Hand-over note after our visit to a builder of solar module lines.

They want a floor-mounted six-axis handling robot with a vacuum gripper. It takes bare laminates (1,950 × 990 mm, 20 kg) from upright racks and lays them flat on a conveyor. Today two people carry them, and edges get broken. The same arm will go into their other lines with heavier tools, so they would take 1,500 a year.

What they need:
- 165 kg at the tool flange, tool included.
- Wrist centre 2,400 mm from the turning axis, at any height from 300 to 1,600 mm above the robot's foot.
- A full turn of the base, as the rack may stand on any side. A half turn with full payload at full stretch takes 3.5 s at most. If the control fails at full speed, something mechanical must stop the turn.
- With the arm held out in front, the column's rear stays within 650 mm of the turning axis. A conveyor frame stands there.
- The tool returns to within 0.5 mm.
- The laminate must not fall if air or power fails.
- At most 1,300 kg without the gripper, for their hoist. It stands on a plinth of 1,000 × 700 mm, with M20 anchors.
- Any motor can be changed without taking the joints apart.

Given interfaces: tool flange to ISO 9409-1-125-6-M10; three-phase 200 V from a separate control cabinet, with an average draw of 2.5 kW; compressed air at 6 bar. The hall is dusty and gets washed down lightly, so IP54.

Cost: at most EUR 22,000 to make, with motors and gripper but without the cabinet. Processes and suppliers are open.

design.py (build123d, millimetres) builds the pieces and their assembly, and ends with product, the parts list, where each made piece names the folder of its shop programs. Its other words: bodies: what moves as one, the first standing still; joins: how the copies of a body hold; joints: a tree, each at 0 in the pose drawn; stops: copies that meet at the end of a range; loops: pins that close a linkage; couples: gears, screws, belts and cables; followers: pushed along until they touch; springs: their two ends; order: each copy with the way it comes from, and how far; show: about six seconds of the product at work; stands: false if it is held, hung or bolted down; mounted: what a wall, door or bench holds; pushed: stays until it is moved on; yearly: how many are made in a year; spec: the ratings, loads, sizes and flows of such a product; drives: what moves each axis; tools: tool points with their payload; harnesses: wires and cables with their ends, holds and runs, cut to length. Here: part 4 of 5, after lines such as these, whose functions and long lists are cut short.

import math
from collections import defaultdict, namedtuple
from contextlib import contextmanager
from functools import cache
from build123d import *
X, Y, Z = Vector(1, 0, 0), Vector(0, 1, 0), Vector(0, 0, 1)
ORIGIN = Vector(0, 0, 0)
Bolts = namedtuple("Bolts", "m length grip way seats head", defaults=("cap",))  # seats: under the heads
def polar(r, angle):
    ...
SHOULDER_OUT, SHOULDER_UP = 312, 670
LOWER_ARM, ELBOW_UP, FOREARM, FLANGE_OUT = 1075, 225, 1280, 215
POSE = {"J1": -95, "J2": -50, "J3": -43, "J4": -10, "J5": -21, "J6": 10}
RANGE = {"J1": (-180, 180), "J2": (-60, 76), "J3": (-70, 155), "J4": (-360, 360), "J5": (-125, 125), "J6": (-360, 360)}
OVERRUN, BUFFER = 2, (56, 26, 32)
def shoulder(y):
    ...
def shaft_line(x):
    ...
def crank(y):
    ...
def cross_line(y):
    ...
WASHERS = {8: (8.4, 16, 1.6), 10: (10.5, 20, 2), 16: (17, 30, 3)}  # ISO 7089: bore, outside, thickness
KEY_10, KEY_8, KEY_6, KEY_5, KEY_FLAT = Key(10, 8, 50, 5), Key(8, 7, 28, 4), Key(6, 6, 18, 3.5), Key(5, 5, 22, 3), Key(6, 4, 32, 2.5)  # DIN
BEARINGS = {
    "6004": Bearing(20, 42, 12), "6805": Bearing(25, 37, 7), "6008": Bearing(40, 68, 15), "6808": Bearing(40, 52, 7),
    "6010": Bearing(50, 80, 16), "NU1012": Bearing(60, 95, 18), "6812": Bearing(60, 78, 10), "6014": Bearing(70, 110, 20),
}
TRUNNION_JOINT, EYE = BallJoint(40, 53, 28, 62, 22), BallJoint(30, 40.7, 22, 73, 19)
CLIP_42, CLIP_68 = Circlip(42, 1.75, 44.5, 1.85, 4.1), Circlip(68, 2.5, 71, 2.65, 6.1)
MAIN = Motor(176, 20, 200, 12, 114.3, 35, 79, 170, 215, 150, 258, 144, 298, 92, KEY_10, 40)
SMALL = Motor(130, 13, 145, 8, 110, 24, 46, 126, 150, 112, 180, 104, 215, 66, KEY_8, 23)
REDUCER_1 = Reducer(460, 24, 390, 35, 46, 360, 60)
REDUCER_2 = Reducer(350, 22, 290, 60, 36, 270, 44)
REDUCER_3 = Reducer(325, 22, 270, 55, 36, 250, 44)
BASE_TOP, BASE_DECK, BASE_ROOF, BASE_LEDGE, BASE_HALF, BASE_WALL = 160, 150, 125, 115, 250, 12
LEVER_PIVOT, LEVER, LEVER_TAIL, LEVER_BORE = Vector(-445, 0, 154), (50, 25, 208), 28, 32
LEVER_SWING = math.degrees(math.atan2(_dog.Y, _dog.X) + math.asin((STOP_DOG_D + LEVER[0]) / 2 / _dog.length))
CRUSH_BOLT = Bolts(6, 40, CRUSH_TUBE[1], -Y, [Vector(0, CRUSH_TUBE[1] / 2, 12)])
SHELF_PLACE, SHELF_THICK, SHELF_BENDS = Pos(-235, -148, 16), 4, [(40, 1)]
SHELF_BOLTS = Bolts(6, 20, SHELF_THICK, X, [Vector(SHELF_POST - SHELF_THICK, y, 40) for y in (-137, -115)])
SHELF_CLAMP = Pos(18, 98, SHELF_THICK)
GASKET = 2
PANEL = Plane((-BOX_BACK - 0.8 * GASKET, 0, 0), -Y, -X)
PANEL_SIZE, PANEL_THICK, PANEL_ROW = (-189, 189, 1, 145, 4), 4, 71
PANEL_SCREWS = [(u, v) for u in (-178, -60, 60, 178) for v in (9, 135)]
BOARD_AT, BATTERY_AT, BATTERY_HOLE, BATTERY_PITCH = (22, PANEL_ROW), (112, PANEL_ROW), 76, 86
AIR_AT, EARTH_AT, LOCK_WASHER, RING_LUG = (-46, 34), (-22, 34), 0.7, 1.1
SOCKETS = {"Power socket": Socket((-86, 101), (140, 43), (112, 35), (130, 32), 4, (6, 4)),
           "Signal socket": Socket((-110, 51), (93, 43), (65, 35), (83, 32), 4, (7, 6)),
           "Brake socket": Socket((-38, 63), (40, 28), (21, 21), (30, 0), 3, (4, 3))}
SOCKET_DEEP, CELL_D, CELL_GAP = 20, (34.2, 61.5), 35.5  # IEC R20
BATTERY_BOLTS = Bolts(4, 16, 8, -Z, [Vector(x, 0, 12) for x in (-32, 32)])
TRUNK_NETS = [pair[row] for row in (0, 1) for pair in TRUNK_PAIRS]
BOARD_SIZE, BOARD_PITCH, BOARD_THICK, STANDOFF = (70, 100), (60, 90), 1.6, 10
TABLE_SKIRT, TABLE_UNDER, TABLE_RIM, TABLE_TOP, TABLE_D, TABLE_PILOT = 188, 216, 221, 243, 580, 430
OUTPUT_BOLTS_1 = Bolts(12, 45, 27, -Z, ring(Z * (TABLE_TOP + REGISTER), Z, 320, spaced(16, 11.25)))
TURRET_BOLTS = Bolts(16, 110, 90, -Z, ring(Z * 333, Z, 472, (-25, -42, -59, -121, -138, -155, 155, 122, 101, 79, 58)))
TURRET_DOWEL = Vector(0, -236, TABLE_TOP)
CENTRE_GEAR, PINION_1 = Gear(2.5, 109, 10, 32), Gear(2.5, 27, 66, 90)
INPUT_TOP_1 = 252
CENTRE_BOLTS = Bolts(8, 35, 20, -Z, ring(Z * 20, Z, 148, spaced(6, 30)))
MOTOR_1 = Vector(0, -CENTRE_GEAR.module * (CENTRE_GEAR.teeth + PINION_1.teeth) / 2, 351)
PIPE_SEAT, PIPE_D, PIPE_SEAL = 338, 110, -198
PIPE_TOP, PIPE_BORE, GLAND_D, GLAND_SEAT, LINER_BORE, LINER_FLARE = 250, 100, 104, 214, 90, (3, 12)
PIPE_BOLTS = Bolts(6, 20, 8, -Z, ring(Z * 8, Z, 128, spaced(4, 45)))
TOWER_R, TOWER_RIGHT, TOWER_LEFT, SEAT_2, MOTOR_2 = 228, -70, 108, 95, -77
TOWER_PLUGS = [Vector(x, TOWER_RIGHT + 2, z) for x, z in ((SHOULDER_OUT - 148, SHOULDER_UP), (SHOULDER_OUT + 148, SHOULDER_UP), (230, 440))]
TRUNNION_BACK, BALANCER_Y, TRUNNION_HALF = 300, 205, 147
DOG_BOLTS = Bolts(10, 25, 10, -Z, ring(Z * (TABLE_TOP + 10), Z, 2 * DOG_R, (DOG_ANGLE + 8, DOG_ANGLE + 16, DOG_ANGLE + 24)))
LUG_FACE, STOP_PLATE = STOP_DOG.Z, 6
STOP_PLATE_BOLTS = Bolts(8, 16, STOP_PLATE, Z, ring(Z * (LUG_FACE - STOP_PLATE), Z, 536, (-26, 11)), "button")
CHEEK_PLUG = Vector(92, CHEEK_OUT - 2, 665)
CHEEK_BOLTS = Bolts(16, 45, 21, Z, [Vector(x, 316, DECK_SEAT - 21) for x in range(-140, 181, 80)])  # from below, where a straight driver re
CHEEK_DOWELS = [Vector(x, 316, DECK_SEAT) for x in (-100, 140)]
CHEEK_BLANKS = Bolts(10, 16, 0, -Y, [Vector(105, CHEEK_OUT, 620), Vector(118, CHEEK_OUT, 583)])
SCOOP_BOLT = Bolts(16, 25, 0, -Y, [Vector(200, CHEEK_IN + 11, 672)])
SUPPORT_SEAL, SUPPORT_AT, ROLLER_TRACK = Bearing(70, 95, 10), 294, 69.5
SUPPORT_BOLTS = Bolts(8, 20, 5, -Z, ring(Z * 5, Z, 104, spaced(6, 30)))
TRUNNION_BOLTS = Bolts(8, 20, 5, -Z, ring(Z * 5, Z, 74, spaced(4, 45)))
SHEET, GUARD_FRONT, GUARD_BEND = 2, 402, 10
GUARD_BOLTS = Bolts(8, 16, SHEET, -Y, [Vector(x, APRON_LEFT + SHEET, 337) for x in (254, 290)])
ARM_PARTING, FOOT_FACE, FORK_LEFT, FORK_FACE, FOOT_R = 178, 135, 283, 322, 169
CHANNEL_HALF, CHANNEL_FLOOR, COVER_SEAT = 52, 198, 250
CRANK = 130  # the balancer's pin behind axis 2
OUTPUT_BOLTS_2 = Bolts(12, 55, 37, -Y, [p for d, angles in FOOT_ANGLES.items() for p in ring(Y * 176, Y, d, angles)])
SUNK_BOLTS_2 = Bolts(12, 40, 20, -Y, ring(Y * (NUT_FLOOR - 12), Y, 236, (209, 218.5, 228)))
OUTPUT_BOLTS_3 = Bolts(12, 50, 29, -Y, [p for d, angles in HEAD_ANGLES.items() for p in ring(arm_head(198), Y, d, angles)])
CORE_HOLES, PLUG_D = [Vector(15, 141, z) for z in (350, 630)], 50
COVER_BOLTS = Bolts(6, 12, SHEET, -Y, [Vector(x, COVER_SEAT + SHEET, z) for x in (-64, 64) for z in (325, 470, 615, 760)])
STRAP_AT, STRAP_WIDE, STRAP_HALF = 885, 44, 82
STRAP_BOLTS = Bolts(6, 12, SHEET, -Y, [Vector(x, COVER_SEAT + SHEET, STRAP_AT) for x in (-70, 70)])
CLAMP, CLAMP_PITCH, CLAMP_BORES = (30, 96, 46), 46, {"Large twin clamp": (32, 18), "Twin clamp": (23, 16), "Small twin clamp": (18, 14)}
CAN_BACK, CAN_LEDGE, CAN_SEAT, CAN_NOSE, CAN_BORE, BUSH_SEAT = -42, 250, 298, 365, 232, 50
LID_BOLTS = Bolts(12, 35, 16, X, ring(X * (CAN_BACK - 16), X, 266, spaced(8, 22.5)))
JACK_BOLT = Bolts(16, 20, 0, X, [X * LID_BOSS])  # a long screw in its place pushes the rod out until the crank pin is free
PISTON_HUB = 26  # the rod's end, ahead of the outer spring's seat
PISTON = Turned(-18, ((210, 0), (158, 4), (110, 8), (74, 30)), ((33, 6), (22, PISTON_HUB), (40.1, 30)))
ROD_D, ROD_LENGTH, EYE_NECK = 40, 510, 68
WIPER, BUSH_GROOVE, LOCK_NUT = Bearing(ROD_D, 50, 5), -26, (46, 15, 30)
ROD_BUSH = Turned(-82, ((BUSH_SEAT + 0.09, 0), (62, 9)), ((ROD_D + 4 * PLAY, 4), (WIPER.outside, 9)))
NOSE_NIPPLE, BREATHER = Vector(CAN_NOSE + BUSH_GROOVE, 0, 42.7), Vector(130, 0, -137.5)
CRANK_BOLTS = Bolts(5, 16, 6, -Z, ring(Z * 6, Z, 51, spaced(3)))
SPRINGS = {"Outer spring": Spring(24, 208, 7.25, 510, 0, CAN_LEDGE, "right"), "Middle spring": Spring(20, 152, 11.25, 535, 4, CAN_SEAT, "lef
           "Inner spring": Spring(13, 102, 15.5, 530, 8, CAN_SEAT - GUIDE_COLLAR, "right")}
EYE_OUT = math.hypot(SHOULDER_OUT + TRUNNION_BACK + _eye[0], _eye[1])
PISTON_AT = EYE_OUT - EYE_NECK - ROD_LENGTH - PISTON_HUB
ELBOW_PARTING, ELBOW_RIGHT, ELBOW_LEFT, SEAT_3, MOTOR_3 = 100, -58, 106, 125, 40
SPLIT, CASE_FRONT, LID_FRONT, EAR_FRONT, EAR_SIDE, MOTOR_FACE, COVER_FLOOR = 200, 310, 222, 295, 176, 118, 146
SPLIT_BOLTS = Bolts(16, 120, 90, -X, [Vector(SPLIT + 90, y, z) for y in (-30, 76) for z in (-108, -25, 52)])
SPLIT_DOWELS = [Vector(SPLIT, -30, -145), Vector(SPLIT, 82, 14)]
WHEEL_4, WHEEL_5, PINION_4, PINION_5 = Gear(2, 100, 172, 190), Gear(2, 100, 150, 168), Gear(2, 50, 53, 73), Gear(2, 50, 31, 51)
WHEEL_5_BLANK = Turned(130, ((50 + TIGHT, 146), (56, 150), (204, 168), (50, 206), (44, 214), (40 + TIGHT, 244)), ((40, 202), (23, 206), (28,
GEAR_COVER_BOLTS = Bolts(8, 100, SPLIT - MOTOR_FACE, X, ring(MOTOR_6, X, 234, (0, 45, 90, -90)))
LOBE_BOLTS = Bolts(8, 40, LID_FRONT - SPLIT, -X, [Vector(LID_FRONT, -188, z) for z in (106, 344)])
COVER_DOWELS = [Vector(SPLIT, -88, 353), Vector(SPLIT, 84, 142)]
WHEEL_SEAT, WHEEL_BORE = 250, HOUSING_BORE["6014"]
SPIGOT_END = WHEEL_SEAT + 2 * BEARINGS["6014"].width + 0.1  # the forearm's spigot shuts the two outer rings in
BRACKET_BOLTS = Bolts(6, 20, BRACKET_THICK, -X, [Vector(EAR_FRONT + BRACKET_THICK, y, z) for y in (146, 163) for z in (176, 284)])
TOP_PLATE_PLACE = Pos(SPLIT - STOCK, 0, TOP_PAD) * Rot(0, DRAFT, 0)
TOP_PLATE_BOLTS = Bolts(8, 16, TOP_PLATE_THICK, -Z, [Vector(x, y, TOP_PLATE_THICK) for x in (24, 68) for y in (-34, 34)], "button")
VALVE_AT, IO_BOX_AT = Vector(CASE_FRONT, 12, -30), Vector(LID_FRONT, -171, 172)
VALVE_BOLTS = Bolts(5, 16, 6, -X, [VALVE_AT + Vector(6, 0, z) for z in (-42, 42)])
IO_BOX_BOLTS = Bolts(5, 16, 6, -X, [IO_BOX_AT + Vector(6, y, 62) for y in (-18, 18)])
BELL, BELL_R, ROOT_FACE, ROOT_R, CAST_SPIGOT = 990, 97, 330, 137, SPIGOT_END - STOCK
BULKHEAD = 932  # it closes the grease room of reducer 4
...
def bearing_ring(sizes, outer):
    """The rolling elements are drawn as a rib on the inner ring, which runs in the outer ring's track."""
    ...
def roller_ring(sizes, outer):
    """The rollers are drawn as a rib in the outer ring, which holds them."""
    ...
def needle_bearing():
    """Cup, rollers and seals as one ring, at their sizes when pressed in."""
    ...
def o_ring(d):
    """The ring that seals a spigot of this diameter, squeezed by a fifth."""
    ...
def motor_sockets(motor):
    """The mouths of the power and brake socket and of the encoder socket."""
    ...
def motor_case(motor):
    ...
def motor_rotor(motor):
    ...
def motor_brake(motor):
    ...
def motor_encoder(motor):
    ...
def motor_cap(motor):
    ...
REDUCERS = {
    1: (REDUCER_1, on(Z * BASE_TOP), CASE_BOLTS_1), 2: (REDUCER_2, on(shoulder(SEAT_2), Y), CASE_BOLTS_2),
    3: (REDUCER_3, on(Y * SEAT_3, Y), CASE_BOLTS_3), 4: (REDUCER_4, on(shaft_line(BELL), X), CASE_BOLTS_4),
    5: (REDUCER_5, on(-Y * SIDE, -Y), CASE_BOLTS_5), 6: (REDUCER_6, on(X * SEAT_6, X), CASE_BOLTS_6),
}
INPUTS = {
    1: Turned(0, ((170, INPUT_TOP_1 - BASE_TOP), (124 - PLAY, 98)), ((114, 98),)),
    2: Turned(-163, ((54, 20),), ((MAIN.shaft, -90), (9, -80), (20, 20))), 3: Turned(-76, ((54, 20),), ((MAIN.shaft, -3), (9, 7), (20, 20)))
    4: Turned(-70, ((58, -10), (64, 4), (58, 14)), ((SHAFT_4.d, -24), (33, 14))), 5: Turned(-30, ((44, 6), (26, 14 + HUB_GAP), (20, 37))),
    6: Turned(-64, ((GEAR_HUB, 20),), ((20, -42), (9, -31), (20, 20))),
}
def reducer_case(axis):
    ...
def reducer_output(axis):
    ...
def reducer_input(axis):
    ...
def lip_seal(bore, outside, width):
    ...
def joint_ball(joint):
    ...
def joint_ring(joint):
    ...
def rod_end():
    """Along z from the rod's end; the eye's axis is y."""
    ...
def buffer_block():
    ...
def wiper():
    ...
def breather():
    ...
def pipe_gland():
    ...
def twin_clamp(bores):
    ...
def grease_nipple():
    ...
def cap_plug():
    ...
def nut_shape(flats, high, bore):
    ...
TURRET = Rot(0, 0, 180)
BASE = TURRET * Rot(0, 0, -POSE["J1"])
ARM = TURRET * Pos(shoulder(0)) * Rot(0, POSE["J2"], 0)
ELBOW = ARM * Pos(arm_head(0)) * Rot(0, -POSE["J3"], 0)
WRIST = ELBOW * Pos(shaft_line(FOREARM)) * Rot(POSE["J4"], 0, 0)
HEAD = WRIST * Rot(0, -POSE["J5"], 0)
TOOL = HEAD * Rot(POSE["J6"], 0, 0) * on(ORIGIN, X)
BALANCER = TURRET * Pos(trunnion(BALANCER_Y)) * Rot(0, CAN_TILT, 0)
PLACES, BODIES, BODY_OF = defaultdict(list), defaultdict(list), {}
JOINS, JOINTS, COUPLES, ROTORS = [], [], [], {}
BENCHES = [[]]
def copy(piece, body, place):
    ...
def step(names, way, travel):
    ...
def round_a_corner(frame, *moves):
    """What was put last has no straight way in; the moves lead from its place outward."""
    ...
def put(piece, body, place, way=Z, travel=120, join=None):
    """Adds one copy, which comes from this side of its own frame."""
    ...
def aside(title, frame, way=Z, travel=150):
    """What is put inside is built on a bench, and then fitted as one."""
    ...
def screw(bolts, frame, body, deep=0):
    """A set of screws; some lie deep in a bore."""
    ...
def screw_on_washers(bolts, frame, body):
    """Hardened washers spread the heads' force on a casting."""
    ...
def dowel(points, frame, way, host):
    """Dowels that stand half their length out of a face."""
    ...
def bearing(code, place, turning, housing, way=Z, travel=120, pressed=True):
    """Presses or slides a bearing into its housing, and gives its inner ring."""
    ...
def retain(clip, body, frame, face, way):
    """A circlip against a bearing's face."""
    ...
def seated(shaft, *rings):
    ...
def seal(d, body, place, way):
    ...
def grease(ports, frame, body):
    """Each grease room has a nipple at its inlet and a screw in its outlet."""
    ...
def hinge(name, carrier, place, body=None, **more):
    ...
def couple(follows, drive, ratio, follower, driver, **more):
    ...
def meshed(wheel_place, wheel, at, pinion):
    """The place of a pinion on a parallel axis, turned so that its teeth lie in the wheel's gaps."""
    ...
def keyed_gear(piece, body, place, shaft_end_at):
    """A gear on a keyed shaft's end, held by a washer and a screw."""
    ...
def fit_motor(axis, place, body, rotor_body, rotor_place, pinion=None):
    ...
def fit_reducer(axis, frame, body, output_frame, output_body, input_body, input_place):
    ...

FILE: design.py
def fit_cartridge(title, place, body, large=False, turn=0):
    """A mitre gear in its own sleeve, on two bearings with a spacer between each pair of rings; a lip and a circlip shut them in."""
    sleeve, sizes, bolts, gear, bevel = (("Large cartridge", BIG_CARTRIDGE, BIG_CARTRIDGE_BOLTS, "Cross bevel 5", BEVEL_5_OUT) if large
                                         else ("Cartridge", CARTRIDGE, CARTRIDGE_BOLTS, "Cross bevel 6", BEVEL_6_OUT))
    width, first, last = BEARINGS["6004"].width, sizes.start + CLIP_IN, sizes.inside[0][1]
    put("Large shim" if large else "Shim", body, place * Pos(0, 0, SIDE if large else CARTRIDGE_SEAT))
    with aside(title + " cartridge", place, travel=140):
        housing = put(sleeve, body, place)
        outer = bearing("6004", place * Pos(0, 0, last - width), title, housing, -Z, pressed=False)
        put("Bearing spacer", body, place * Pos(0, 0, first + width), -Z)
        put("Inner spacer", title, place * Pos(0, 0, first + width), -Z)
        inner = bearing("6004", place * Pos(0, 0, first), title, housing, -Z, pressed=False)
        retain(CLIP_42, body, place, first, -Z)
        if not large:
            seal(CARTRIDGE_D, body, place * Pos(0, 0, CARTRIDGE_RING), -Z)
        running = place * Rot(0, 0, turn)
        shaft = seated(put(gear, title, running, -Z), inner, outer)
        put("Hub spacer", title, place * Pos(0, 0, last), travel=40)
        key = copy("Key 6x6", title, running * bevel_key(bevel))
        BENCHES[-1].append({"put": [key], "path": [tuple(heading(running, X) * 3.8), tuple(heading(place, Z) * 40)]})
        JOINS.append([key, shaft, "press"])
    screw(bolts, place, body)
    hinge(title, body, place)
    return housing, shaft


LINKS = ["base", "turret", "lower arm", "elbow", "wrist", "head", "tool"]
AXES = [TURRET * on(Z * BASE_TOP), ARM * on(Y * SEAT_2, Y), ELBOW * on(Y * SEAT_3, -Y), WRIST * on(X * (BELL - FOREARM), X), WRIST * on(ORIGIN, -Y), TOOL * on(Z * FLANGE_OUT)]
for name, carrier, link, place in zip(POSE, LINKS, LINKS[1:], AXES):
    hinge(name, carrier, place, link, range=[end - POSE[name] for end in RANGE[name]])

# ---------------------------------------------------------------- axis 1
def fit_buffers(places, frame, body):
    for place in places:
        put("Buffer", body, frame * place, travel=30)
        screw(BUFFER_BOLT, frame * place, body, deep=BUFFER[2])


with aside("base", BASE):
    put("Base", "base", BASE)
    for place in CRUSH_PLACES:
        put("Crush tube", "base", BASE * place, Y, 40)
        screw(CRUSH_BOLT, BASE * place, "base")
    with aside("stop lever", BASE, travel=70):
        put("Lever pin", "base", BASE * on(LEVER_PIVOT), join=("Base-1", "press"))
        put("Stop lever", "stop lever", BASE * on(LEVER_PIVOT + Z * LEVER[1] / 2, X), -Y, 70)
hinge("stop lever", "base", BASE * on(LEVER_PIVOT), range=[-LEVER_SWING, LEVER_SWING])
CENTRE = TURRET * on(Z * INPUT_TOP_1)
fit_reducer(1, BASE, "base", TURRET, "turret", "centre gear", TURRET * on(Z * BASE_TOP))
with aside("table", TURRET):
    put("Table", "turret", TURRET)
    put("Stop plate", "turret", TURRET * Pos(0, 0, LUG_FACE - STOP_PLATE), -Z)
    screw(STOP_PLATE_BOLTS, TURRET, "turret")
screw(OUTPUT_BOLTS_1, TURRET, "turret")
dowel([TURRET_DOWEL], TURRET, Z, "Table-1")
put("Zero dog", "turret", TURRET * on(Z * TABLE_TOP))
screw(DOG_BOLTS, TURRET, "turret")
put("Centre gear", "centre gear", CENTRE)
screw(CENTRE_BOLTS, CENTRE, "centre gear")
put("Turret", "turret", TURRET)
screw(TURRET_BOLTS, TURRET, "turret")
with aside("cable pipe", TURRET, travel=230):
    put("Cable pipe", "turret", TURRET * on(Z * PIPE_SEAT))
    seal(PIPE_D, "turret", TURRET * on(Z * (PIPE_SEAT + PIPE_SEAL)), -Z)
screw(PIPE_BOLTS, TURRET * on(Z * PIPE_SEAT), "turret")
put("Pipe liner", "turret", TURRET * on(Z * PIPE_SEAT), travel=480)
ROTOR_1 = meshed(CENTRE * Rot(180, 0, 0), CENTRE_GEAR, point(TURRET, MOTOR_1), PINION_1)
fit_motor(1, TURRET * on(MOTOR_1, -Z, -X), "turret", "motor 1", ROTOR_1, "Pinion 1")
hinge("centre gear", "turret", CENTRE)
hinge("motor 1", "turret", ROTOR_1 * Rot(180, 0, 0))
couple("motor 1", "centre gear", -CENTRE_GEAR.teeth / PINION_1.teeth, "Pinion 1-1", "Centre gear-1")
grease(TURRET_PORTS, TURRET, "turret")

# ---------------------------------------------------------------- axis 2 and the balancer
fit_reducer(2, TURRET, "turret", ARM, "lower arm", "motor 2", TURRET * REDUCERS[2][1])
fit_motor(2, TURRET * on(shoulder(MOTOR_2), Y, -X), "turret", "motor 2", TURRET * on(shoulder(MOTOR_2), Y))
hinge("motor 2", "turret", TURRET * on(shoulder(MOTOR_2), Y))
fit_buffers(BUFFERS_2, TURRET, "turret")
for p in TOWER_PLUGS:
    put("Cap plug", "turret", TURRET * on(p, -Y), join=("Turret-1", "press"))
with aside("lower arm", ARM, Y):
    put("Lower arm", "lower arm", ARM)
    put("Bearing NU1012 outer", "lower arm", ARM * on(Y * SUPPORT_AT, Y), join=("Lower arm-1", "press"))
    put("Support seal", "lower arm", ARM * on(Y * (FORK_FACE - SUPPORT_SEAL.width), Y), join=("Lower arm-1", "press"))
    for p in CORE_HOLES:
        put("Cap plug", "lower arm", ARM * on(p, -Y), join=("Lower arm-1", "press"))
    fit_buffers(BUFFERS_3, ARM, "lower arm")
screw(OUTPUT_BOLTS_2, ARM, "lower arm")
screw(SUNK_BOLTS_2, ARM, "lower arm")


def along_can(x):
    return BALANCER * on(X * x, X, Z)


with aside("balancer", BALANCER, -X, 700):
    put("Balancer housing", "balancer", BALANCER)
    put("Rod bush", "balancer", along_can(CAN_NOSE), join=("Balancer housing-1", "press"))
    put("Wiper", "balancer", along_can(CAN_NOSE + ROD_BUSH.inside[0][1]), join=("Rod bush-1", "press"))
    put("Grease nipple", "balancer", BALANCER * on(NOSE_NIPPLE), travel=12)
    put("Breather", "balancer", BALANCER * on(BREATHER, -Z), travel=12)
    for way in (-Y, Y):
        place = BALANCER * on(way * (TRUNNION_HALF - TRUNNION_JOINT.outer / 2), way)
        rings = [copy("Trunnion bearing inner", "turret", place), copy("Trunnion bearing outer", "balancer", place)]
        step(rings, heading(place, Z), 60)
        JOINS.append([rings[1], "Balancer housing-1", "press"])
    put("Spring guide", "balancer", BALANCER * on(X * CAN_SEAT, -X, Z), travel=400)
    for name, spring in SPRINGS.items():
        put(name, "balancer", along_can(PISTON_AT + spring.step), -Z, 400)
    with aside("piston", BALANCER, -X, 560):
        put("Piston rod", "piston", along_can(PISTON_AT + PISTON_HUB))
        put("Piston", "piston", along_can(PISTON_AT), -Z)
        screw(Bolts(20, 50, 20, Z, [Z * PISTON.inside[0][1]]), along_can(PISTON_AT), "piston")
    put("Balancer lid", "balancer", BALANCER, -X)
    screw(LID_BOLTS, BALANCER, "balancer")
    screw(JACK_BOLT, BALANCER, "balancer")
    with aside("rod end", BALANCER, X, 50):
        step([copy("Rod end", "piston", along_can(EYE_OUT - EYE_NECK)), copy("Rod end ball", "lower arm", ARM * on(crank(BALANCER_Y), Y))], Z, 0)
        put("Lock nut", "piston", along_can(EYE_OUT - EYE_NECK), -Z, 60)
put("Crank pin", "lower arm", ARM * CRANK_PLACE, travel=200)
screw(CRANK_BOLTS, ARM * CRANK_PLACE, "lower arm")
dowel(CHEEK_DOWELS, TURRET, Z, "Turret-1")
BENCHES[0].append({"put": [copy("Support cheek", "turret", TURRET)], "path": [(0, 0, 14), tuple(heading(TURRET, Y) * 150)]})
screw(CHEEK_BOLTS, TURRET, "turret")
BENCHES[0][-1] = {"put": BENCHES[0][-1]["put"], "path": [(0, 0, -65), tuple(heading(TURRET, Y) * 150)]}
with aside("support pin", TURRET * SUPPORT, travel=110):
    put("Support pin", "turret", TURRET * SUPPORT)
    put("Bearing NU1012 inner", "turret", TURRET * on(shoulder(SUPPORT_AT), Y), -Z, join=("Support pin-1", "press"))
screw(SUPPORT_BOLTS, TURRET * SUPPORT, "turret")
for place in (RIGHT_TRUNNION, LEFT_TRUNNION):
    put("Trunnion pin", "turret", TURRET * place, travel=90)
    screw(TRUNNION_BOLTS, TURRET * place, "turret")
put("Cap plug", "turret", TURRET * on(CHEEK_PLUG, Y), join=("Support cheek-1", "press"))
screw(CHEEK_BLANKS, TURRET, "turret")
screw(SCOOP_BOLT, TURRET, "turret")
hinge("balancer", "turret", BALANCER * on(ORIGIN, Y))
_span = SHOULDER_OUT + TRUNNION_BACK
_far = polar(CRANK, 180 - RANGE["J2"][1])
JOINTS.append({"name": "piston", "type": "slide", "on": "balancer", "moves": "piston", "at": tuple(point(BALANCER, CAN_NOSE, 0, 0)),
               "axis": tuple(heading(BALANCER, X)), "range": [_span - CRANK - EYE_OUT - 1, math.hypot(_span + _far[0], _far[1]) - EYE_OUT + 1]})

# ---------------------------------------------------------------- axis 3
with aside("elbow", ELBOW, -Y):
    put("Elbow housing", "elbow", ELBOW)
    dowel(SPLIT_DOWELS, ELBOW, X, "Elbow housing-1")
    fit_reducer(3, ELBOW, "elbow", ARM, "lower arm", "motor 3", ELBOW * REDUCERS[3][1])
    fit_motor(3, ELBOW * on(Y * MOTOR_3, Y, -X), "elbow", "motor 3", ELBOW * on(Y * MOTOR_3, Y))
screw(OUTPUT_BOLTS_3, ARM, "lower arm")
hinge("motor 3", "elbow", ELBOW * on(Y * MOTOR_3, Y))

# ---------------------------------------------------------------- the wrist's gears at the elbow
BEVEL_LINE, DRIVE_LINE = WRIST * on(cross_line(0), -X, -Y), WRIST * on(-X * FOREARM, X, -Y)  # x: the side of the keys
with aside("gear case", ELBOW, X):
    put("Gear case", "elbow", ELBOW)
    dowel(COVER_DOWELS, ELBOW, -X, "Gear case-1")
    wheel_rings = [bearing("6014", DRIVE_LINE * Pos(0, 0, WHEEL_SEAT + k * BEARINGS["6014"].width), "shaft 4", "Gear case-1") for k in (0, 1)]
    seated(put("Wheel 4", "shaft 4", DRIVE_LINE, -Z), *wheel_rings)
    nested_ring = bearing("6808", DRIVE_LINE * Pos(0, 0, 214), "shaft 5", "Wheel 4-1", -Z)
    seated(put("Wheel 5", "shaft 5", DRIVE_LINE, -Z), nested_ring)
    with aside("gear cover", ELBOW, -X):
        put("Gear cover", "elbow", ELBOW)
        seated("Wheel 5-1", bearing("6010", DRIVE_LINE * Pos(0, 0, WHEEL_5_BLANK.start), "shaft 5", "Gear cover-1"))
    screw(GEAR_COVER_BOLTS, ELBOW, "elbow")
    screw(LOBE_BOLTS, ELBOW, "elbow")
screw_on_washers(SPLIT_BOLTS, ELBOW, "elbow")
grease(ELBOW_PORTS + CASE_PORTS, ELBOW, "elbow")
hinge("shaft 4", "elbow", DRIVE_LINE * Pos(0, 0, WHEEL_SEAT))
hinge("shaft 5", "wrist", BEVEL_LINE)
hinge("shaft 6", "wrist", BEVEL_LINE)
for axis, wheel, pinion, sense in ((4, WHEEL_4, PINION_4, -1), (5, WHEEL_5, PINION_5, 1)):
    rotor = meshed(DRIVE_LINE, wheel, point(ELBOW, WRIST_MOTORS[axis].position), pinion)
    fit_motor(axis, ELBOW * WRIST_MOTORS[axis], "elbow", f"motor {axis}", rotor, f"Pinion {axis}")
    hinge(f"motor {axis}", "elbow", rotor)
    couple(f"motor {axis}", f"shaft {axis}", sense * wheel.teeth / pinion.teeth, f"Pinion {axis}-1", f"Wheel {axis}-1")

# ---------------------------------------------------------------- forearm and axis 4
def fit_keys(axis, shaft, key=KEY_FLAT):
    for place in shaft_keys(shaft, key):
        put(f"Key {key.width}x{key.height}", f"shaft {axis}", DRIVE_LINE * place, X, 20, (f"Drive shaft {axis}-1", "press"))


# The shafts go in while their hubs lie open, and the forearm goes over them
with aside("drive shafts 5 and 6", DRIVE_LINE, travel=950):
    put("Drive shaft 5", "shaft 5", DRIVE_LINE)
    fit_keys(5, SHAFT_5)
    for seat in NEEDLE_HOLES:
        put("Needle bearing", "shaft 5", DRIVE_LINE * on(seat.at + seat.way * seat.depth, -seat.way), travel=130, join=("Drive shaft 5-1", "press"))
    put("Drive shaft 6", "shaft 6", DRIVE_LINE, travel=950)
    fit_keys(6, SHAFT_6, KEY_5)
with aside("drive shaft 4", DRIVE_LINE, travel=900):
    put("Drive shaft 4", "shaft 4", DRIVE_LINE)
    fit_keys(4, SHAFT_4)
with aside("forearm", ELBOW, X, 850):
    put("Forearm", "elbow", ELBOW)
    put("Lip seal", "elbow", ELBOW * on(shaft_line(SPIGOT_END + 1), X), -Z, join=("Forearm-1", "press"))
    put("Input seal", "elbow", ELBOW * on(shaft_line(BULKHEAD), -X), -Z, join=("Forearm-1", "press"))
screw_on_washers(ROOT_BOLTS, ELBOW, "elbow")
grease(FOREARM_PORTS, ELBOW, "elbow")
fit_reducer(4, ELBOW, "elbow", WRIST * ADAPTER_PLACE, "wrist", "shaft 4", DRIVE_LINE * Pos(0, 0, BELL))
with aside("wrist adapter", WRIST, X):
    put("Wrist adapter", "wrist", WRIST * ADAPTER_PLACE)
    adapter_rings = [bearing("6008", BEVEL_LINE * Pos(0, 0, z), "shaft 5", "Wrist adapter-1", -Z, pressed=False) for z in (73, 58)]
    retain(CLIP_68, "wrist", WRIST * ADAPTER_PLACE, ADAPTER_CLIP, Z)
    seated(put("Input bevel 5", "shaft 5", BEVEL_LINE, -Z), *adapter_rings)
    bevel_rings = [bearing("6805", BEVEL_LINE * Pos(0, 0, z), "shaft 6", "Input bevel 5-1", -Z) for z in (45, 38)]
    seated(put("Input bevel 6", "shaft 6", BEVEL_LINE, -Z), *bevel_rings)
screw(OUTPUT_BOLTS_4, WRIST * ADAPTER_PLACE, "wrist")
fit_motor(6, ELBOW * WRIST_MOTORS[6], "elbow", "shaft 6", DRIVE_LINE * Pos(0, 0, MOTOR_FACE))
BAND = WRIST * on(X * (ADAPTER.start + 1), X) * Rot(0, 0, BAND_TURN)
put("Hose band", "wrist", BAND, join=("Wrist adapter-1", "clamp"))

# ---------------------------------------------------------------- axes 5 and 6
put("Wrist body", "wrist", WRIST, X)
screw(WRIST_BOLTS, WRIST, "wrist")
grease(NECK_PORTS, WRIST, "wrist")
with aside("wrist head", HEAD, X, 200):
    put("Wrist head", "head", HEAD)
    head_ring = bearing("6812", HEAD * on(Y * HEAD_BEARING, Y), "wrist", "Wrist head-1")
    put("Head seal", "head", HEAD * on(Y * (HUB_HALF - HEAD_SEAL.width), Y), join=("Wrist head-1", "press"))
    grease(REDUCER_PORTS, HEAD, "head")
fit_reducer(5, WRIST, "wrist", HEAD, "head", "input 5", WRIST * REDUCERS[5][1])
screw(OUTPUT_BOLTS_5, HEAD, "head")
hinge("input 5", "wrist", WRIST * REDUCERS[5][1])
_, cross_5 = fit_cartridge("cross 5", WRIST * CROSS_5, "wrist", large=True)
_, cross_6 = fit_cartridge("cross 6", WRIST * CROSS_6, "wrist", turn=180)
idler_sleeve, idler_6 = fit_cartridge("idler 6", WRIST * IDLER_6, "wrist")
seated(idler_sleeve, head_ring)
_, head_6 = fit_cartridge("input 6", HEAD * HEAD_6, "head", turn=-POSE["J5"])
put("Idler pin", "wrist", WRIST * BETWEEN_6, join=("Wrist body-1", "press"))
SIDE_IDLER_PLACE = meshed(WRIST * IDLER_6, SIDE_PINION, (WRIST * BETWEEN_6).position, SIDE_IDLER)

with aside("side idler", SIDE_IDLER_PLACE):
    put("Side idler", "side idler", SIDE_IDLER_PLACE)
    bearing("6004", SIDE_IDLER_PLACE * Pos(0, 0, SIDE_IDLER.start), "wrist", "Side idler-1", -Z)
    retain(CLIP_42, "side idler", SIDE_IDLER_PLACE, SIDE_IDLER.start, -Z)
put("Idler washer", "wrist", WRIST * BETWEEN_6 * Pos(0, 0, SIDE_IDLER.end - IDLER_WASHER[2]))
screw(Bolts(8, 16, IDLER_WASHER[2], -Z, [Z * SIDE_IDLER.end], "button"), WRIST * BETWEEN_6, "wrist")
hinge("side idler", "wrist", WRIST * BETWEEN_6)
side_gears = {body: keyed_gear(piece, body, WRIST * place * Pos(0, 0, sleeve.inside[0][1]), 23) for piece, body, place, sleeve in (
    ("Side gear", "cross 5", CROSS_5, BIG_CARTRIDGE), ("Side gear", "input 5", on(ORIGIN, -Y), BIG_CARTRIDGE),
    ("Side pinion", "cross 6", CROSS_6 * Rot(0, 0, 180), CARTRIDGE), ("Side pinion", "idler 6", IDLER_6, CARTRIDGE))}
for piece, bolts, deep in (("Left wrist cover", LEFT_BOLTS, LEFT_DEEP), ("Right wrist cover", RIGHT_BOLTS, RIGHT_DEEP)):
    put(piece, "wrist", WRIST, -bolts.way)
    screw(bolts, WRIST, "wrist")
    grease(side_cover_ports(bolts, deep), WRIST, "wrist")
grease(HUB_PORTS, HEAD, "head")
fit_reducer(6, HEAD, "head", TOOL, "tool", "input 6", HEAD * HEAD_6 * Rot(0, 0, -POSE["J5"]) * Pos(0, 0, SEAT_6))
# A screw down the reducer's hollow input clamps it to the mitre gear and its bearings
screw(Bolts(8, 25, 12, -Z, [Z * (SEAT_6 + INPUTS[6].inside[1][1])]), HEAD * HEAD_6, "input 6", deep=70)
couple("cross 5", "input 5", -1, side_gears["cross 5"], side_gears["input 5"])
couple("shaft 5", "cross 5", -1, "Input bevel 5-1", cross_5)
couple("idler 6", "input 6", -1, idler_6, head_6)
couple("side idler", "idler 6", -SIDE_PINION.teeth / SIDE_IDLER.teeth, "Side idler-1", side_gears["idler 6"])
couple("cross 6", "side idler", -SIDE_IDLER.teeth / SIDE_PINION.teeth, side_gears["cross 6"], "Side idler-1")
couple("shaft 6", "cross 6", -1, "Input bevel 6-1", cross_6)
put("Tool flange", "tool", TOOL)
screw(OUTPUT_BOLTS_6, TOOL, "tool")
dowel([TOOL_DOWEL], TOOL, Z, "Tool flange-1")
SWIVEL = HEAD * on(ORIGIN, X)
step([copy("Swivel rotor", "tool", TOOL), copy("Swivel stator", "head", SWIVEL)], heading(TOOL, Z), 80)
JOINS.append(["Swivel rotor-1", "Tool flange-1", "clamp"])
screw(SWIVEL_BOLT, HEAD, "head")

# ---------------------------------------------------------------- gripper
RAIL_AT = PLATE_FRONT + PROFILE / 2
STEMS = [TOOL * on((end * CUP_PITCH, side * RAIL_OUT, STEM_AT), Z, Vector(-end, -side)) for end in (-1, 0, 1) for side in (1, -1)]


def washer_screw(length, place):
    put("Washer M8", "tool", place, travel=10)
    screw(Bolts(8, length, PROFILE, -Z, [Z * 1.6]), place, "tool")


with aside("gripper", TOOL):
    put("Gripper plate", "tool", TOOL)
    for side in (1, -1):
        with aside(f"{'upper' if side > 0 else 'lower'} rail", TOOL):
            rail = put("Rail", "tool", TOOL * on((0, side * RAIL_OUT, RAIL_AT), X, Z))
            for p in RAIL_BOLTS.seats:
                if p.Y * side > 0:
                    put("Slot nut", "tool", TOOL * on(p + Z * RAIL_BOLTS.grip), X, 700)
            for end in (1, -1):
                put("End cap", "tool", TOOL * on((end * RAIL_LENGTH / 2, side * RAIL_OUT, RAIL_AT), X * end), travel=20, join=(rail, "press"))
    screw(RAIL_BOLTS, TOOL, "tool")
    for x in (-CROSS_OUT, CROSS_OUT):
        put("Cross member", "tool", TOOL * on((x, 0, RAIL_AT), Y, Z), X)
        for side in (1, -1):
            washer_screw(60, TOOL * on((x, side * (RAIL_OUT + PROFILE / 2), RAIL_AT), Y * side))
    for place in STEMS:
        put("Cup stem", "tool", place)
        washer_screw(55, place * on(-Z * PROFILE, -Z))
        put("Push fitting", "tool", place * on(STEM_FLAT, X), travel=12)
        put("Suction cup", "tool", place * Pos(0, 0, STEM_LENGTH))
screw(TOOL_BOLTS, TOOL, "tool")
put("Ejector", "tool", TOOL)
screw(EJECTOR_BOLTS, TOOL, "tool")

# ---------------------------------------------------------------- fittings for the harness, covers, and the load
CLAMPS = {}


def fit_clamp(title, place, body, piece="Twin clamp", moves=()):
    name = put(piece, body, place, travel=60)
    if moves:
        round_a_corner(TURRET, *moves)
    CLAMPS[title] = (name, screw(clamp_bolt(Location()), place, body)[0], place)


put("Harness bracket", "elbow", ELBOW * on(X * EAR_FRONT, X), travel=10)
screw(BRACKET_BOLTS, ELBOW, "elbow")
put("Equipment plate", "elbow", ELBOW * TOP_PLATE_PLACE, travel=20)
screw(TOP_PLATE_BOLTS, ELBOW * TOP_PLATE_PLACE, "elbow")
VALVE, TERMINALS, OUTSIDE = ELBOW * on(VALVE_AT, X), ELBOW * on(IO_BOX_AT, X), BASE * PANEL.location * Pos(0, 0, PANEL_THICK)
put("Air valve", "elbow", VALVE)
screw(VALVE_BOLTS, ELBOW, "elbow")
put("Terminal box", "elbow", TERMINALS)
screw(IO_BOX_BOLTS, ELBOW, "elbow")
put("Hose post", "elbow", ELBOW * HOSE_POST, travel=20)
# Both main harnesses are pulled in now, through the open mouth and pipe. Then the clamps are closed round them, and the panel comes last.
with aside("base clamp", BASE):
    put("Clamp bracket", "base", BASE * SHELF_PLACE)
    fit_clamp("base", BASE * SHELF_PLACE * SHELF_CLAMP, "base", "Large twin clamp")
round_a_corner(BASE, Z * 15, -X * 320)
screw(SHELF_BOLTS, BASE, "base", deep=290)
GLAND = TURRET * Pos(0, 0, PIPE_SEAT + PIPE_TOP - CLAMP[0] / 2)
put("Pipe gland", "turret", GLAND, travel=40, join=("Cable pipe-1", "press"))
fit_clamp("tower", TURRET * TOWER_CLAMP, "turret", moves=[Y * 100, -Z * 65, X * 550])
fit_clamp("turret", TURRET * TURRET_CLAMP, "turret")
round_a_corner(TURRET, Z * 65, X * 400)
for title, place in zip(("foot", "middle", "neck"), ARM_CLAMPS):
    fit_clamp(title, ARM * place, "lower arm")
fit_clamp("elbow", ELBOW * ELBOW_CLAMP, "elbow")
fit_clamp("side", ELBOW * COVER_CLAMP, "elbow", "Small twin clamp")
put("Panel gasket", "base", BASE * PANEL.location * Pos(0, 0, -0.8 * GASKET), travel=20)
with aside("connector panel", OUTSIDE):
    put("Connector panel", "base", BASE * PANEL.location)
    for p in around(BOARD_AT, *BOARD_PITCH):
        put("Standoff", "base", OUTSIDE * on(p, -Z), -Z, 20, ("Connector panel-1", "press"))
    put("Earth stud", "base", OUTSIDE * on(EARTH_AT, -Z), -Z, 30, ("Connector panel-1", "press"))
    put("Lock washer", "base", OUTSIDE * on((*EARTH_AT, -PANEL_THICK), -Z), travel=30)
    put("Earth nut", "base", OUTSIDE * on((*EARTH_AT, -PANEL_THICK - LOCK_WASHER - RING_LUG), -Z), travel=30)
    put("Air inlet", "base", OUTSIDE * on(AIR_AT))
    put("Air inlet nut", "base", OUTSIDE * on((*AIR_AT, -PANEL_THICK), -Z))
    for piece, p in [("Battery box", BATTERY_AT), *((name, socket.at) for name, socket in SOCKETS.items())]:
        put(piece, "base", OUTSIDE * on(p))
    for bolts in FITTING_BOLTS:
        screw(bolts, BASE * PANEL.location, "base")
    BOARD = OUTSIDE * on((*BOARD_AT, -STANDOFF), -Z, -X)
    put("Encoder board", "base", BOARD)
    screw(Bolts(3, 6, BOARD_THICK, -Z, [Vector(*p, BOARD_THICK) for p in around((0, 0), *BOARD_PITCH)]), BOARD, "base")
for p in PANEL_SCREWS:  # their teeth cut through the paint, and earth the base
    put("Lock washer", "base", OUTSIDE * on(p), travel=10)
screw(PANEL_BOLTS, BASE, "base")
for p in around(BATTERY_AT, CELL_GAP, CELL_GAP):
    put("D cell", "base", OUTSIDE * on((*p, 4 - CELL_D[1])))
put("Battery lid", "base", OUTSIDE * on(BATTERY_AT))
screw(BATTERY_BOLTS, OUTSIDE * on(BATTERY_AT), "base")
put("Arm cover", "lower arm", ARM * on(Y * (COVER_SEAT + SHEET), -Y), -Z, 40)
screw(COVER_BOLTS, ARM, "lower arm")
put("Harness strap", "lower arm", ARM * on((-STRAP_HALF, COVER_SEAT, STRAP_AT), Y), travel=60)
screw(STRAP_BOLTS, ARM, "lower arm")
put("Cable guard", "turret", TURRET * GUARD_PLACE, X, 200)
screw(GUARD_BOLTS, TURRET, "turret")
LOAD = TOOL * Pos(0, 0, LAMINATE_AT)
step([copy("Laminate", "tool", LOAD), *(copy("Cell string", "tool", LOAD * place) for place in STRINGS)], heading(TOOL, Z), 100)

# ================================================================ wiring
# The cabinet holds the drives, the fuses and the stop circuit, which cuts drives and brakes together. It feeds the panel with:
#   200 V three-phase from six drives, 32 A to motors 1 to 3 and 13 A to motors 4 to 6: power socket, one sleeved branch a motor
#   90 V 0.4 A from six brake outputs: brake socket, a pair in each motor's branch
#   5 V 1.2 A and six serial inputs for the encoders: signal socket, screened trunk, encoder board, and to each encoder
#     a thin screened pair for its data and four single wires for its supply and battery
#   24 V 1 A, three outputs and the vacuum switch's input: signal socket, terminal box, and from there to the valve, and by the swivel to the ejector
#   air at 6 bar: inlet, valve, swivel, ejector. The 6 V battery keeps the encoders' counts through the board's fuse and diode.
# Each motor's branch earths its case and the link that carries it. The screens meet on the board, whose standoffs earth them on the panel.


def port(copy_name, by, frame, at, out, **more):
    return {"on": copy_name, "by": by, "at": tuple(point(frame, at)), "out": tuple(heading(frame, out)), **more}


def fork(frame, at, along):
    return {"at": tuple(point(frame, at)), "along": tuple(heading(frame, Vector(along).normalized()))}


def led(frame, *points):
    return [tuple(point(frame, p)) for p in points]


def sleeved(colour, *via):
    return {"via": list(via), "cover": f"{colour} sleeve"}


def clamp_holds(side):
    """One of the two bores of every twin clamp, and of the pipe's gland."""
    clamps = {title: {"by": name, "after": closed_by, **fork(place, (0, side * CLAMP_PITCH / 2, CLAMP[2] / 2), X)}
              for title, (name, closed_by, place) in CLAMPS.items()}
    return clamps | {"pipe": {"by": "Pipe gland-1", "after": "Pipe gland-1", **fork(GLAND, Y * side * CLAMP_PITCH / 2, Z)}}


def motor_plugs(part):
    """Each motor's power plug on its case, or its encoder plug on its cap."""
    return {f"m{axis}": port(unit[part], "M17 7" if part == "cap" else f"M{unit['motor'].socket} 6", unit["place"],
                             motor_sockets(unit["motor"])[part == "cap"], X, keyed=f"coded for axis {axis}") for axis, unit in ROTORS.items()}


def panel_port(piece, pins, amps, mm2):
    return port("Connector panel-1", f"heavy-duty {pins}", OUTSIDE, (*SOCKETS[piece].at, -SOCKET_DEEP), -Z,
                drawn=piece + "-1", amps=amps, mm2=mm2, row=tuple(heading(OUTSIDE, X)))


def power_wires(axis):
    """Fine-stranded single wires, loose in a sleeve, which bear the twist of axis 1 and the bending at the elbow."""
    size, amps = (10, 32) if axis <= 3 else (2.5, 13)
    phases = [(f"U{axis}", "brown", amps), (f"V{axis}", "black", amps), (f"W{axis}", "grey", amps), ("PE", "green-yellow", 0)]
    brake = [(f"BRAKE{axis}", "red"), (f"BRAKE{axis}_RETURN", "blue")]
    return ([[net, f"panel.{4 * axis - 4 + pin}", f"m{axis}.{pin}", f"{size} mm2 flex 600 V {colour}", load] for pin, (net, colour, load) in enumerate(phases, 1)]
            + [[net, f"brakes.{2 * axis - 2 + pin}", f"m{axis}.{4 + pin}", f"0.75 mm2 flex 600 V {colour}", 0.4] for pin, (net, colour) in enumerate(brake, 1)])


def encoder_cable(axis):
    nets = encoder_nets(axis)
    return {"kind": "1x2x0.25 screened robot cable", "d": 3.3, "from": f"j{axis}", "to": f"m{axis}",
            "cores": [[nets[pin - 1], str(pin), str(pin), colour, load] for pin, colour, load in ((1, "screen", 0), (6, "green", 0.02), (7, "yellow", 0.02))]}


def encoder_wires(axis):
    nets = encoder_nets(axis)
    return [[nets[pin - 1], f"j{axis}.{pin}", f"m{axis}.{pin}", f"0.34 mm2 flex {colour}", load]
            for pin, colour, load in ((2, "red", 0.2), (3, "black", 0.2), (4, "pink", 0.001), (5, "grey", 0.001))]


def trunk_cable():
    """Eight twisted pairs, each a colour with white, under one screen."""
    colours = ["red", "orange", "yellow", "green", "blue", "violet", "grey", "brown", "screen"] + ["white"] * 8
    return {"kind": "8x2x0.25 screened cable", "from": "j7", "to": "panel",
            "cores": [[net, str(pin), str(pin), colour, 1.2 if "V" in net else 0.02] for pin, (net, colour) in enumerate(zip(TRUNK_NETS, colours), 1)]}


def hose(colour, d, first, last):
    return {"kind": f"{colour} PU hose {d}", "d": d, "from": first, "to": last}


def through_the_pipe(side, length):
    """Axis 1 twists the wires over 450 mm of its axis, 400 degrees a metre each way; the screened pairs and the thickest wires bear 600.
    They hang there greased, slack and without a sleeve, so that each finds its own way round the others."""
    return ["base", length, *led(BASE, (-110, -42 + 23 * side, 45), (-20, -10 + 18 * side, 110)), *led(TURRET, (0, 22 * side, 420)), "pipe"]


def up_the_arm(side, *lengths):
    """From the gland down past the balancer's nose, and through the fork and the arm's channel to the loop at the elbow."""
    ways = [
        led(TURRET, (32, 47 + 23 * side, 665)),
        led(TURRET, (68, 135 + 20 * side, 415 + 8 * side), (115, 200 + 23 * side, 395)),
        led(TURRET, (300, 235 + 20 * side, 465), (335, 250 + 14 * side, 610)) + led(ARM, (0, 245 + 14 * side, 60), (20 * side, 221, 260)),
        [], [],
        led(ELBOW, (20, 305, -45), (-65 + 14 * side, 325, 30), (60, 290, 165 - 16 * side)),
    ]
    holds = ["pipe", "tower", "turret", "foot", "middle", "neck", "elbow"]
    return [sleeved("grey" if k > 1 else "black", holds[k], length, *way, holds[k + 1]) for k, (length, way) in enumerate(zip(lengths, ways))]


TOOL_NETS = ["+24V", "SUCTION_OFF", "GND", "VACUUM_OK", "BLOW_OFF", "VALVE"]
TOOL_COLOURS = ["brown", "white", "blue", "black", "grey", "pink"]
EJECTOR_CORES = [[net, str(pin), str(pin), colour, 0.2] for pin, (net, colour) in enumerate(zip(TOOL_NETS[:5], TOOL_COLOURS), 1)]
# Every lead behind the panel has a service loop, so that the panel can be drawn 120 mm off the base with all of them connected
HARNESSES = [
    {"name": "Power", "after": "Hose post-1",
     "ends": {"panel": panel_port("Power socket", 25, 40, 10), "brakes": panel_port("Brake socket", 12, 10, 2.5), **motor_plugs("case"),
              "earth": port("Earth stud-1", "ring M6", OUTSIDE, (*EARTH_AT, -PANEL_THICK - LOCK_WASHER), Y, row=tuple(heading(OUTSIDE, -Z)))},
     "holds": clamp_holds(1) | {"join": fork(BASE, (-262, -32, 45), (4, 1, 0)), "top": fork(ELBOW, (215, 60, 415), (-1, -2, 0))},
     "runs": [["earth", 215, *led(BASE, (-445, 25, 92), (-395, 45, 105)), "panel"],
              sleeved("black", "panel", 350, *led(BASE, (-385, 125, 92), (-325, 85, 70), (-330, 0, 48)), "join"),
              sleeved("black", "brakes", 340, *led(BASE, (-390, 80, 50), (-345, 20, 25), (-340, -60, 25)), "join"),
              sleeved("black", "join", 46, "base"), through_the_pipe(1, 720), *up_the_arm(1, 305, 260, 715, 242, 254, 750),
              sleeved("black", "pipe", 530, *led(TURRET, (-50, 15, 670), (-140, -60, 680), (-260, -120, 580)), "m1"),
              sleeved("black", "pipe", 520, *led(TURRET, (-20, -10, 700), (-20, -120, 745), (20, -235, 695)), "m2"),
              sleeved("black", "elbow", 320, *led(ELBOW, (275, 205, 335), (265, 170, 420)), "top"),
              sleeved("black", "top", 280, *led(ELBOW, (70, 0, 450)), "m6"), sleeved("black", "top", 345, *led(ELBOW, (70, -95, 480)), "m5"),
              sleeved("black", "top", 250, "side"), sleeved("black", "side", 425, *led(ELBOW, (130, -290, 330), (45, -345, 210)), "m4"),
              sleeved("black", "side", 715, *led(ELBOW, (110, -280, 330), (-30, -270, 245), (-190, -190, 130)), "m3")],
     "wires": [["PE", "panel.25", "earth.1", "10 mm2 flex green-yellow"], *(wire for axis in sorted(ROTORS) for wire in power_wires(axis))]},
    {"name": "Signal and air", "after": "Hose post-1",
     "ends": {"panel": panel_port("Signal socket", 42, 10, 2.5), **motor_plugs("cap"),
              **{f"j{k}": {"board": "Encoder board-1", "ref": f"J{k}", "keyed": "numbered sleeves"} for k in range(1, 8)},
              "tool": port("Terminal box-1", "M12 8", TERMINALS, (0, 52, 60), Y),
              "inlet": port("Air inlet-1", "fitting", OUTSIDE, (*AIR_AT, -22), -Z), "valve": port("Air valve-1", "fitting", VALVE, (62, 10, 24), X)},
     "holds": clamp_holds(-1) | {"board": fork(BASE, (-262, -80, 48), (3, 1, 0)), "top": fork(ELBOW, (180, 70, 405), (-1, -2, 0))},
     "runs": [sleeved("black", "panel", 400, *led(BASE, (-390, 70, 28), (-365, -90, 28)), "board"),
              ["inlet", 370, *led(BASE, (-405, 0, 20), (-370, -120, 20)), "board"], sleeved("black", "board", 47, "base"),
              *(sleeved("black", f"j{k}", 350, *led(BASE, (-400, -30, 60 + 6 * k), (-355, -135, 55 + 6 * k)), "board") for k in range(1, 7)),
              ["j7", 275, *led(BASE, (-370, 20, 44), (-390, 95, 31)), "panel"],
              through_the_pipe(-1, 720), *up_the_arm(-1, 305, 270, 770, 242, 254, 735),
              sleeved("black", "pipe", 410, *led(TURRET, (-45, -50, 680), (-180, -100, 690)), "m1"),
              sleeved("black", "pipe", 585, *led(TURRET, (10, -55, 700), (20, -170, 760), (60, -325, 710)), "m2"),
              sleeved("black", "elbow", 270, *led(ELBOW, (235, 205, 350), (225, 165, 410)), "top"),
              sleeved("black", "top", 315, *led(ELBOW, (0, 35, 410)), "m6"), sleeved("black", "top", 380, *led(ELBOW, (10, -70, 460)), "m5"),
              sleeved("black", "top", 250, "side"),
              sleeved("black", "side", 420, *led(ELBOW, (90, -250, 365), (-50, -300, 250)), "m4"),
              sleeved("black", "side", 645, *led(ELBOW, (85, -240, 375), (-110, -235, 260), (-190, -234, 90)), "m3"),
              sleeved("black", "side", 300, *led(ELBOW, (175, -255, 350), (255, -205, 330)), "tool"),
              ["side", 900, *led(ELBOW, (185, -260, 410), (300, -190, 360), (350, -110, 200), (355, 0, 112), (355, 105, 85), (345, 128, 20)), "valve"]],
     "cables": [trunk_cable(), *(encoder_cable(axis) for axis in sorted(ROTORS)), hose("black", 8, "inlet", "valve")],
     "wires": [*(wire for axis in sorted(ROTORS) for wire in encoder_wires(axis)),
               *([net, f"panel.{20 + pin}", f"tool.{pin}", f"0.5 mm2 flex {colour}", 1] for pin, (net, colour) in enumerate(zip(TOOL_NETS, TOOL_COLOURS), 1))]},
    {"name": "Battery", "after": "Encoder board-1",
     "ends": {"cells": port("Battery box-1", "solder", OUTSIDE, (*BATTERY_AT, -CELL_D[1]), -Z, row=tuple(heading(OUTSIDE, Y)), pitch=8),
              "board": {"board": "Encoder board-1", "ref": "J8"}},
     "runs": [{"via": ["cells", 155, "board"], "cover": "twisted"}],
     "wires": [["CELLS", "cells.1", "board.1", "AWG22 red", 0.002], ["0V", "cells.2", "board.2", "AWG22 black", 0.002]]},
    {"name": "Valve",
     "ends": {"box": port("Terminal box-1", "M12 4", TERMINALS, (0, -50, 70), -Y), "coil": port("Air valve-1", "M12 4", VALVE, (-36, 34, 44), Y, exit=tuple(heading(VALVE, -X)))},
     "runs": [["box", 180, *led(ELBOW, (315, -150, 10)), "coil"]],
     "cables": [{"kind": "2x0.5 cable", "from": "box", "to": "coil", "cores": [["VALVE", "4", "4", "black", 0.1], ["GND", "3", "3", "blue", 0.1]]}]},
    {"name": "Tool hose",
     "ends": {"valve": port("Air valve-1", "fitting", VALVE, (-66, 10, 24), -X), "swivel": port("Swivel stator-1", "fitting", SWIVEL * SWIVEL_PORT.location, ORIGIN, Z),
              "box": port("Terminal box-1", "M12 5", TERMINALS, (-14, -50, 36), -Y), "rings": port("Swivel stator-1", "M12 5", SWIVEL * SWIVEL_SOCKET.location, ORIGIN, Z)},
     "holds": {"band": {"by": "Hose band-1", **fork(BAND, (0, -BAND_EYE, BAND_WIDE / 2), Z)},
               "post": {"by": "Hose post-1", **fork(ELBOW * HOSE_POST, Z * POST_EYE, X)}, "part": fork(SWIVEL * SWIVEL_PORT.location, Z * 100, Z)},
     "runs": [["valve", 210, *led(ELBOW, (300, -130, -25)), "post"], ["box", 250, *led(ELBOW, (250, -170, -20)), "post"],
              sleeved("black", "post", 1300, *led(ELBOW, (400, -190, 130), (560, -250, 290), (720, -200, 190), (810, -120, 10), (900, -75, 95)), "band"),
              sleeved("black", "band", 470, *led(WRIST, (-130, -140, -130), (10, -225, -130)), "part"), ["part", 102, "swivel"], ["part", 78, "rings"]],
     "cables": [hose("black", HOSE_D, "valve", "swivel"), {"kind": "5x0.25 robot cable", "from": "box", "to": "rings", "cores": EJECTOR_CORES}]},
    {"name": "Ejector",
     "ends": {"rings": port("Swivel rotor-1", "lead", TOOL, (0, AIR_INLET, PLATE_BACK), Z), "ejector": port("Ejector-1", "M8 5", TOOL, (0, 26, PLATE_FRONT + 30), Y)},
     "runs": [["rings", 67, "ejector"]],
     "cables": [{"kind": "5x0.25 robot cable", "from": "rings", "to": "ejector", "cores": EJECTOR_CORES}]},
]
# The tubes to the end cups are tied to the other rail, and cross each other
for k, stem in enumerate(STEMS, 1):
    cup = point(TOOL.inverse(), stem.position)
    along, side = round(cup.X / CUP_PITCH), round(cup.Y / RAIL_OUT)
    start, out = ((30 * along, -14 * side, PORT_AT), X * along) if along else ((0, 26 * side, PORT_AT), Y * side)
    tie = {"tie": "Rail-2" if side > 0 else "Rail-1", **fork(TOOL, (225 * along, (PROFILE / 2 + 4.5 - RAIL_OUT) * side, STEM_AT), X)}
    way = [245, *led(TOOL, (130 * along, -80 * side, PORT_AT - 8)), "tie", 368, *led(TOOL, (345 * along, -10 * side, PORT_AT - 8 + 7 * side))] if along else [108]
    HARNESSES.append({"name": f"Vacuum tube {k}", "holds": {"tie": tie} if along else {},
                      "ends": {"ejector": port("Ejector-1", "fitting", TOOL, start, out),
                               "cup": port(f"Push fitting-{k}", "fitting", stem, STEM_FLAT + X * FITTING_LENGTH, X)},
                      "runs": [["ejector", *way, "cup"]], "cables": [hose("blue", 8, "ejector", "cup")]})


def copies(piece, shape):
    return [place * shape for place in PLACES[piece]]


if __name__ == "__main__":
    assembly = Compound(children=[
        *copies("Base", make_base()),  # Base
        *copies("Large twin clamp", twin_clamp(CLAMP_BORES["Large twin clamp"])),  # Large twin clamp
        *copies("Screw M6x50", screw_shape(6, 50, "cap")),  # Screw M6x50
        *copies("Buffer", buffer_block()),  # Buffer
        *copies("Screw M8x20", screw_shape(8, 20, "cap")),  # Screw M8x20
        *copies("Stop lever", make_stop_lever()),  # Stop lever
        *copies("Lever pin", make_lever_pin()),  # Lever pin
        *copies("Crush tube", make_crush_tube()),  # Crush tube
        *copies("Clamp bracket", make_clamp_bracket()),  # Clamp bracket
        *copies("Reducer 1 case", reducer_case(1)),  # Reducer 1 case
        *copies("Reducer 1 output", reducer_output(1)),  # Reducer 1 output
        *copies("Reducer 1 input", reducer_input(1)),  # Reducer 1 input
        *copies("O ring 386", o_ring(REDUCER_1.spigot)),  # O ring 386
        *copies("Screw M12x45", screw_shape(12, 45, "cap")),  # Screw M12x45
        *copies("Table", make_table()),  # Table
        *copies("Stop plate", make_stop_plate()),  # Stop plate
        *copies("Button screw M8x16", screw_shape(8, 16, "button")),  # Button screw M8x16
        *copies("Dowel", spun([(4, 0), (5, 1), (5, 19), (4, 20)], solid=True)),  # Dowel
        *copies("Zero dog", make_zero_dog()),  # Zero dog
        *copies("Screw M10x25", screw_shape(10, 25, "cap")),  # Screw M10x25
        *copies("Centre gear", make_centre_gear()),  # Centre gear
        *copies("Screw M8x35", screw_shape(8, 35, "cap")),  # Screw M8x35
        *copies("Turret", make_turret()),  # Turret
        *copies("Screw M16x110", screw_shape(16, 110, "cap")),  # Screw M16x110
        *copies("Cable pipe", make_cable_pipe()),  # Cable pipe
        *copies("O ring 106", o_ring(SMALL.pilot)),  # O ring 106
        *copies("Screw M6x20", screw_shape(6, 20, "cap")),  # Screw M6x20
        *copies("Pipe liner", make_pipe_liner()),  # Pipe liner
        *copies("Pipe gland", pipe_gland()),  # Pipe gland
        *copies("Main motor case", motor_case(MAIN)),  # Main motor case
        *copies("Main motor brake", motor_brake(MAIN)),  # Main motor brake
        *copies("Main motor encoder", motor_encoder(MAIN)),  # Main motor encoder
        *copies("Main motor cap", motor_cap(MAIN)),  # Main motor cap
        *copies("Main motor rotor", motor_rotor(MAIN)),  # Main motor rotor
        *copies("O ring 110", o_ring(MAIN.pilot)),  # O ring 110
        *copies("Pinion 1", make_pinion_1()),  # Pinion 1
        *copies("End washer", make_end_washer()),  # End washer
        *copies("Screw M12x35", screw_shape(12, 35, "cap")),  # Screw M12x35
        *copies("Grease nipple", grease_nipple()),  # Grease nipple
        *copies("Screw M8x8", screw_shape(8, 8, "cap")),  # Screw M8x8
        *copies("Reducer 2 case", reducer_case(2)),  # Reducer 2 case
        *copies("Reducer 2 output", reducer_output(2)),  # Reducer 2 output
        *copies("Reducer 2 input", reducer_input(2)),  # Reducer 2 input
        *copies("O ring 286", o_ring(REDUCER_2.spigot)),  # O ring 286
        *copies("Screw M8x25", screw_shape(8, 25, "cap")),  # Screw M8x25
        *copies("Cap plug", cap_plug()),  # Cap plug
        *copies("Twin clamp", twin_clamp(CLAMP_BORES["Twin clamp"])),  # Twin clamp
        *copies("Lower arm", make_lower_arm()),  # Lower arm
        *copies("Bearing NU1012 outer", roller_ring(BEARINGS["NU1012"], outer=True)),  # Bearing NU1012 outer
        *copies("Support seal", lip_seal(*SUPPORT_SEAL)),  # Support seal
        *copies("Screw M12x55", screw_shape(12, 55, "cap")),  # Screw M12x55

        *copies("Screw M12x40", screw_shape(12, 40, "cap")),  # Screw M12x40
        *copies("Balancer housing", make_balancer_housing()),  # Balancer housing
        *copies("Rod bush", make_rod_bush()),  # Rod bush
        *copies("Wiper", wiper()),  # Wiper
        *copies("Breather", breather()),  # Breather
        *copies("Trunnion bearing inner", joint_ball(TRUNNION_JOINT)),  # Trunnion bearing inner
        *copies("Trunnion bearing outer", joint_ring(TRUNNION_JOINT)),  # Trunnion bearing outer
        *copies("Spring guide", make_spring_guide()),  # Spring guide
        *copies("Outer spring", make_outer_spring()),  # Outer spring
        *copies("Middle spring", make_middle_spring()),  # Middle spring
        *copies("Inner spring", make_inner_spring()),  # Inner spring
        *copies("Piston rod", make_piston_rod()),  # Piston rod
        *copies("Piston", make_piston()),  # Piston
        *copies("Screw M20x50", screw_shape(20, 50, "cap")),  # Screw M20x50
        *copies("Balancer lid", make_balancer_lid()),  # Balancer lid
        *copies("Screw M16x20", screw_shape(16, 20, "cap")),  # Screw M16x20
        *copies("Rod end", rod_end()),  # Rod end
        *copies("Rod end ball", joint_ball(EYE)),  # Rod end ball
        *copies("Lock nut", nut_shape(*LOCK_NUT)),  # Lock nut
        *copies("Crank pin", make_crank_pin()),  # Crank pin
        *copies("Screw M5x16", screw_shape(5, 16, "cap")),  # Screw M5x16
        *copies("Support cheek", make_support_cheek()),  # Support cheek
        *copies("Screw M16x45", screw_shape(16, 45, "cap")),  # Screw M16x45
        *copies("Support pin", make_support_pin()),  # Support pin
        *copies("Bearing NU1012 inner", roller_ring(BEARINGS["NU1012"], outer=False)),  # Bearing NU1012 inner
        *copies("Trunnion pin", make_trunnion_pin()),  # Trunnion pin
        *copies("Screw M10x16", screw_shape(10, 16, "cap")),  # Screw M10x16
        *copies("Screw M16x25", screw_shape(16, 25, "cap")),  # Screw M16x25
        *copies("Elbow housing", make_elbow_housing()),  # Elbow housing
        *copies("Reducer 3 case", reducer_case(3)),  # Reducer 3 case
        *copies("Reducer 3 output", reducer_output(3)),  # Reducer 3 output
        *copies("Reducer 3 input", reducer_input(3)),  # Reducer 3 input
        *copies("O ring 266", o_ring(REDUCER_3.spigot)),  # O ring 266
        *copies("Screw M12x50", screw_shape(12, 50, "cap")),  # Screw M12x50
        *copies("Gear case", make_gear_case()),  # Gear case
        *copies("Bearing 6014 inner", bearing_ring(BEARINGS["6014"], outer=False)),  # Bearing 6014 inner
        *copies("Bearing 6014 outer", bearing_ring(BEARINGS["6014"], outer=True)),  # Bearing 6014 outer
        *copies("Wheel 4", make_wheel_4()),  # Wheel 4
        *copies("Bearing 6808 inner", bearing_ring(BEARINGS["6808"], outer=False)),  # Bearing 6808 inner
        *copies("Bearing 6808 outer", bearing_ring(BEARINGS["6808"], outer=True)),  # Bearing 6808 outer
        *copies("Wheel 5", make_wheel_5()),  # Wheel 5
        *copies("Gear cover", make_gear_cover()),  # Gear cover
        *copies("Bearing 6010 inner", bearing_ring(BEARINGS["6010"], outer=False)),  # Bearing 6010 inner
        *copies("Bearing 6010 outer", bearing_ring(BEARINGS["6010"], outer=True)),  # Bearing 6010 outer
        *copies("Screw M8x100", screw_shape(8, 100, "cap")),  # Screw M8x100
        *copies("Screw M8x40", screw_shape(8, 40, "cap")),  # Screw M8x40
        *copies("Washer M16", washer(*WASHERS[16])),  # Washer M16
        *copies("Screw M16x120", screw_shape(16, 120, "cap")),  # Screw M16x120
        *copies("Wrist motor case", motor_case(SMALL)),  # Wrist motor case
        *copies("Wrist motor brake", motor_brake(SMALL)),  # Wrist motor brake
        *copies("Wrist motor encoder", motor_encoder(SMALL)),  # Wrist motor encoder
        *copies("Wrist motor cap", motor_cap(SMALL)),  # Wrist motor cap
        *copies("Wrist motor rotor", motor_rotor(SMALL)),  # Wrist motor rotor
        *copies("Pinion 4", make_pinion_4()),  # Pinion 4
        *copies("Screw M8x30", screw_shape(8, 30, "cap")),  # Screw M8x30
        *copies("Pinion 5", make_pinion_5()),  # Pinion 5
        *copies("Drive shaft 5", make_drive_shaft_5()),  # Drive shaft 5
        *copies("Key 6x4", key_shape(KEY_FLAT)),  # Key 6x4
        *copies("Drive shaft 4", make_drive_shaft_4()),  # Drive shaft 4
        *copies("Drive shaft 6", make_drive_shaft_6()),  # Drive shaft 6
        *copies("Needle bearing", needle_bearing()),  # Needle bearing
        *copies("Key 5x5", key_shape(KEY_5)),  # Key 5x5
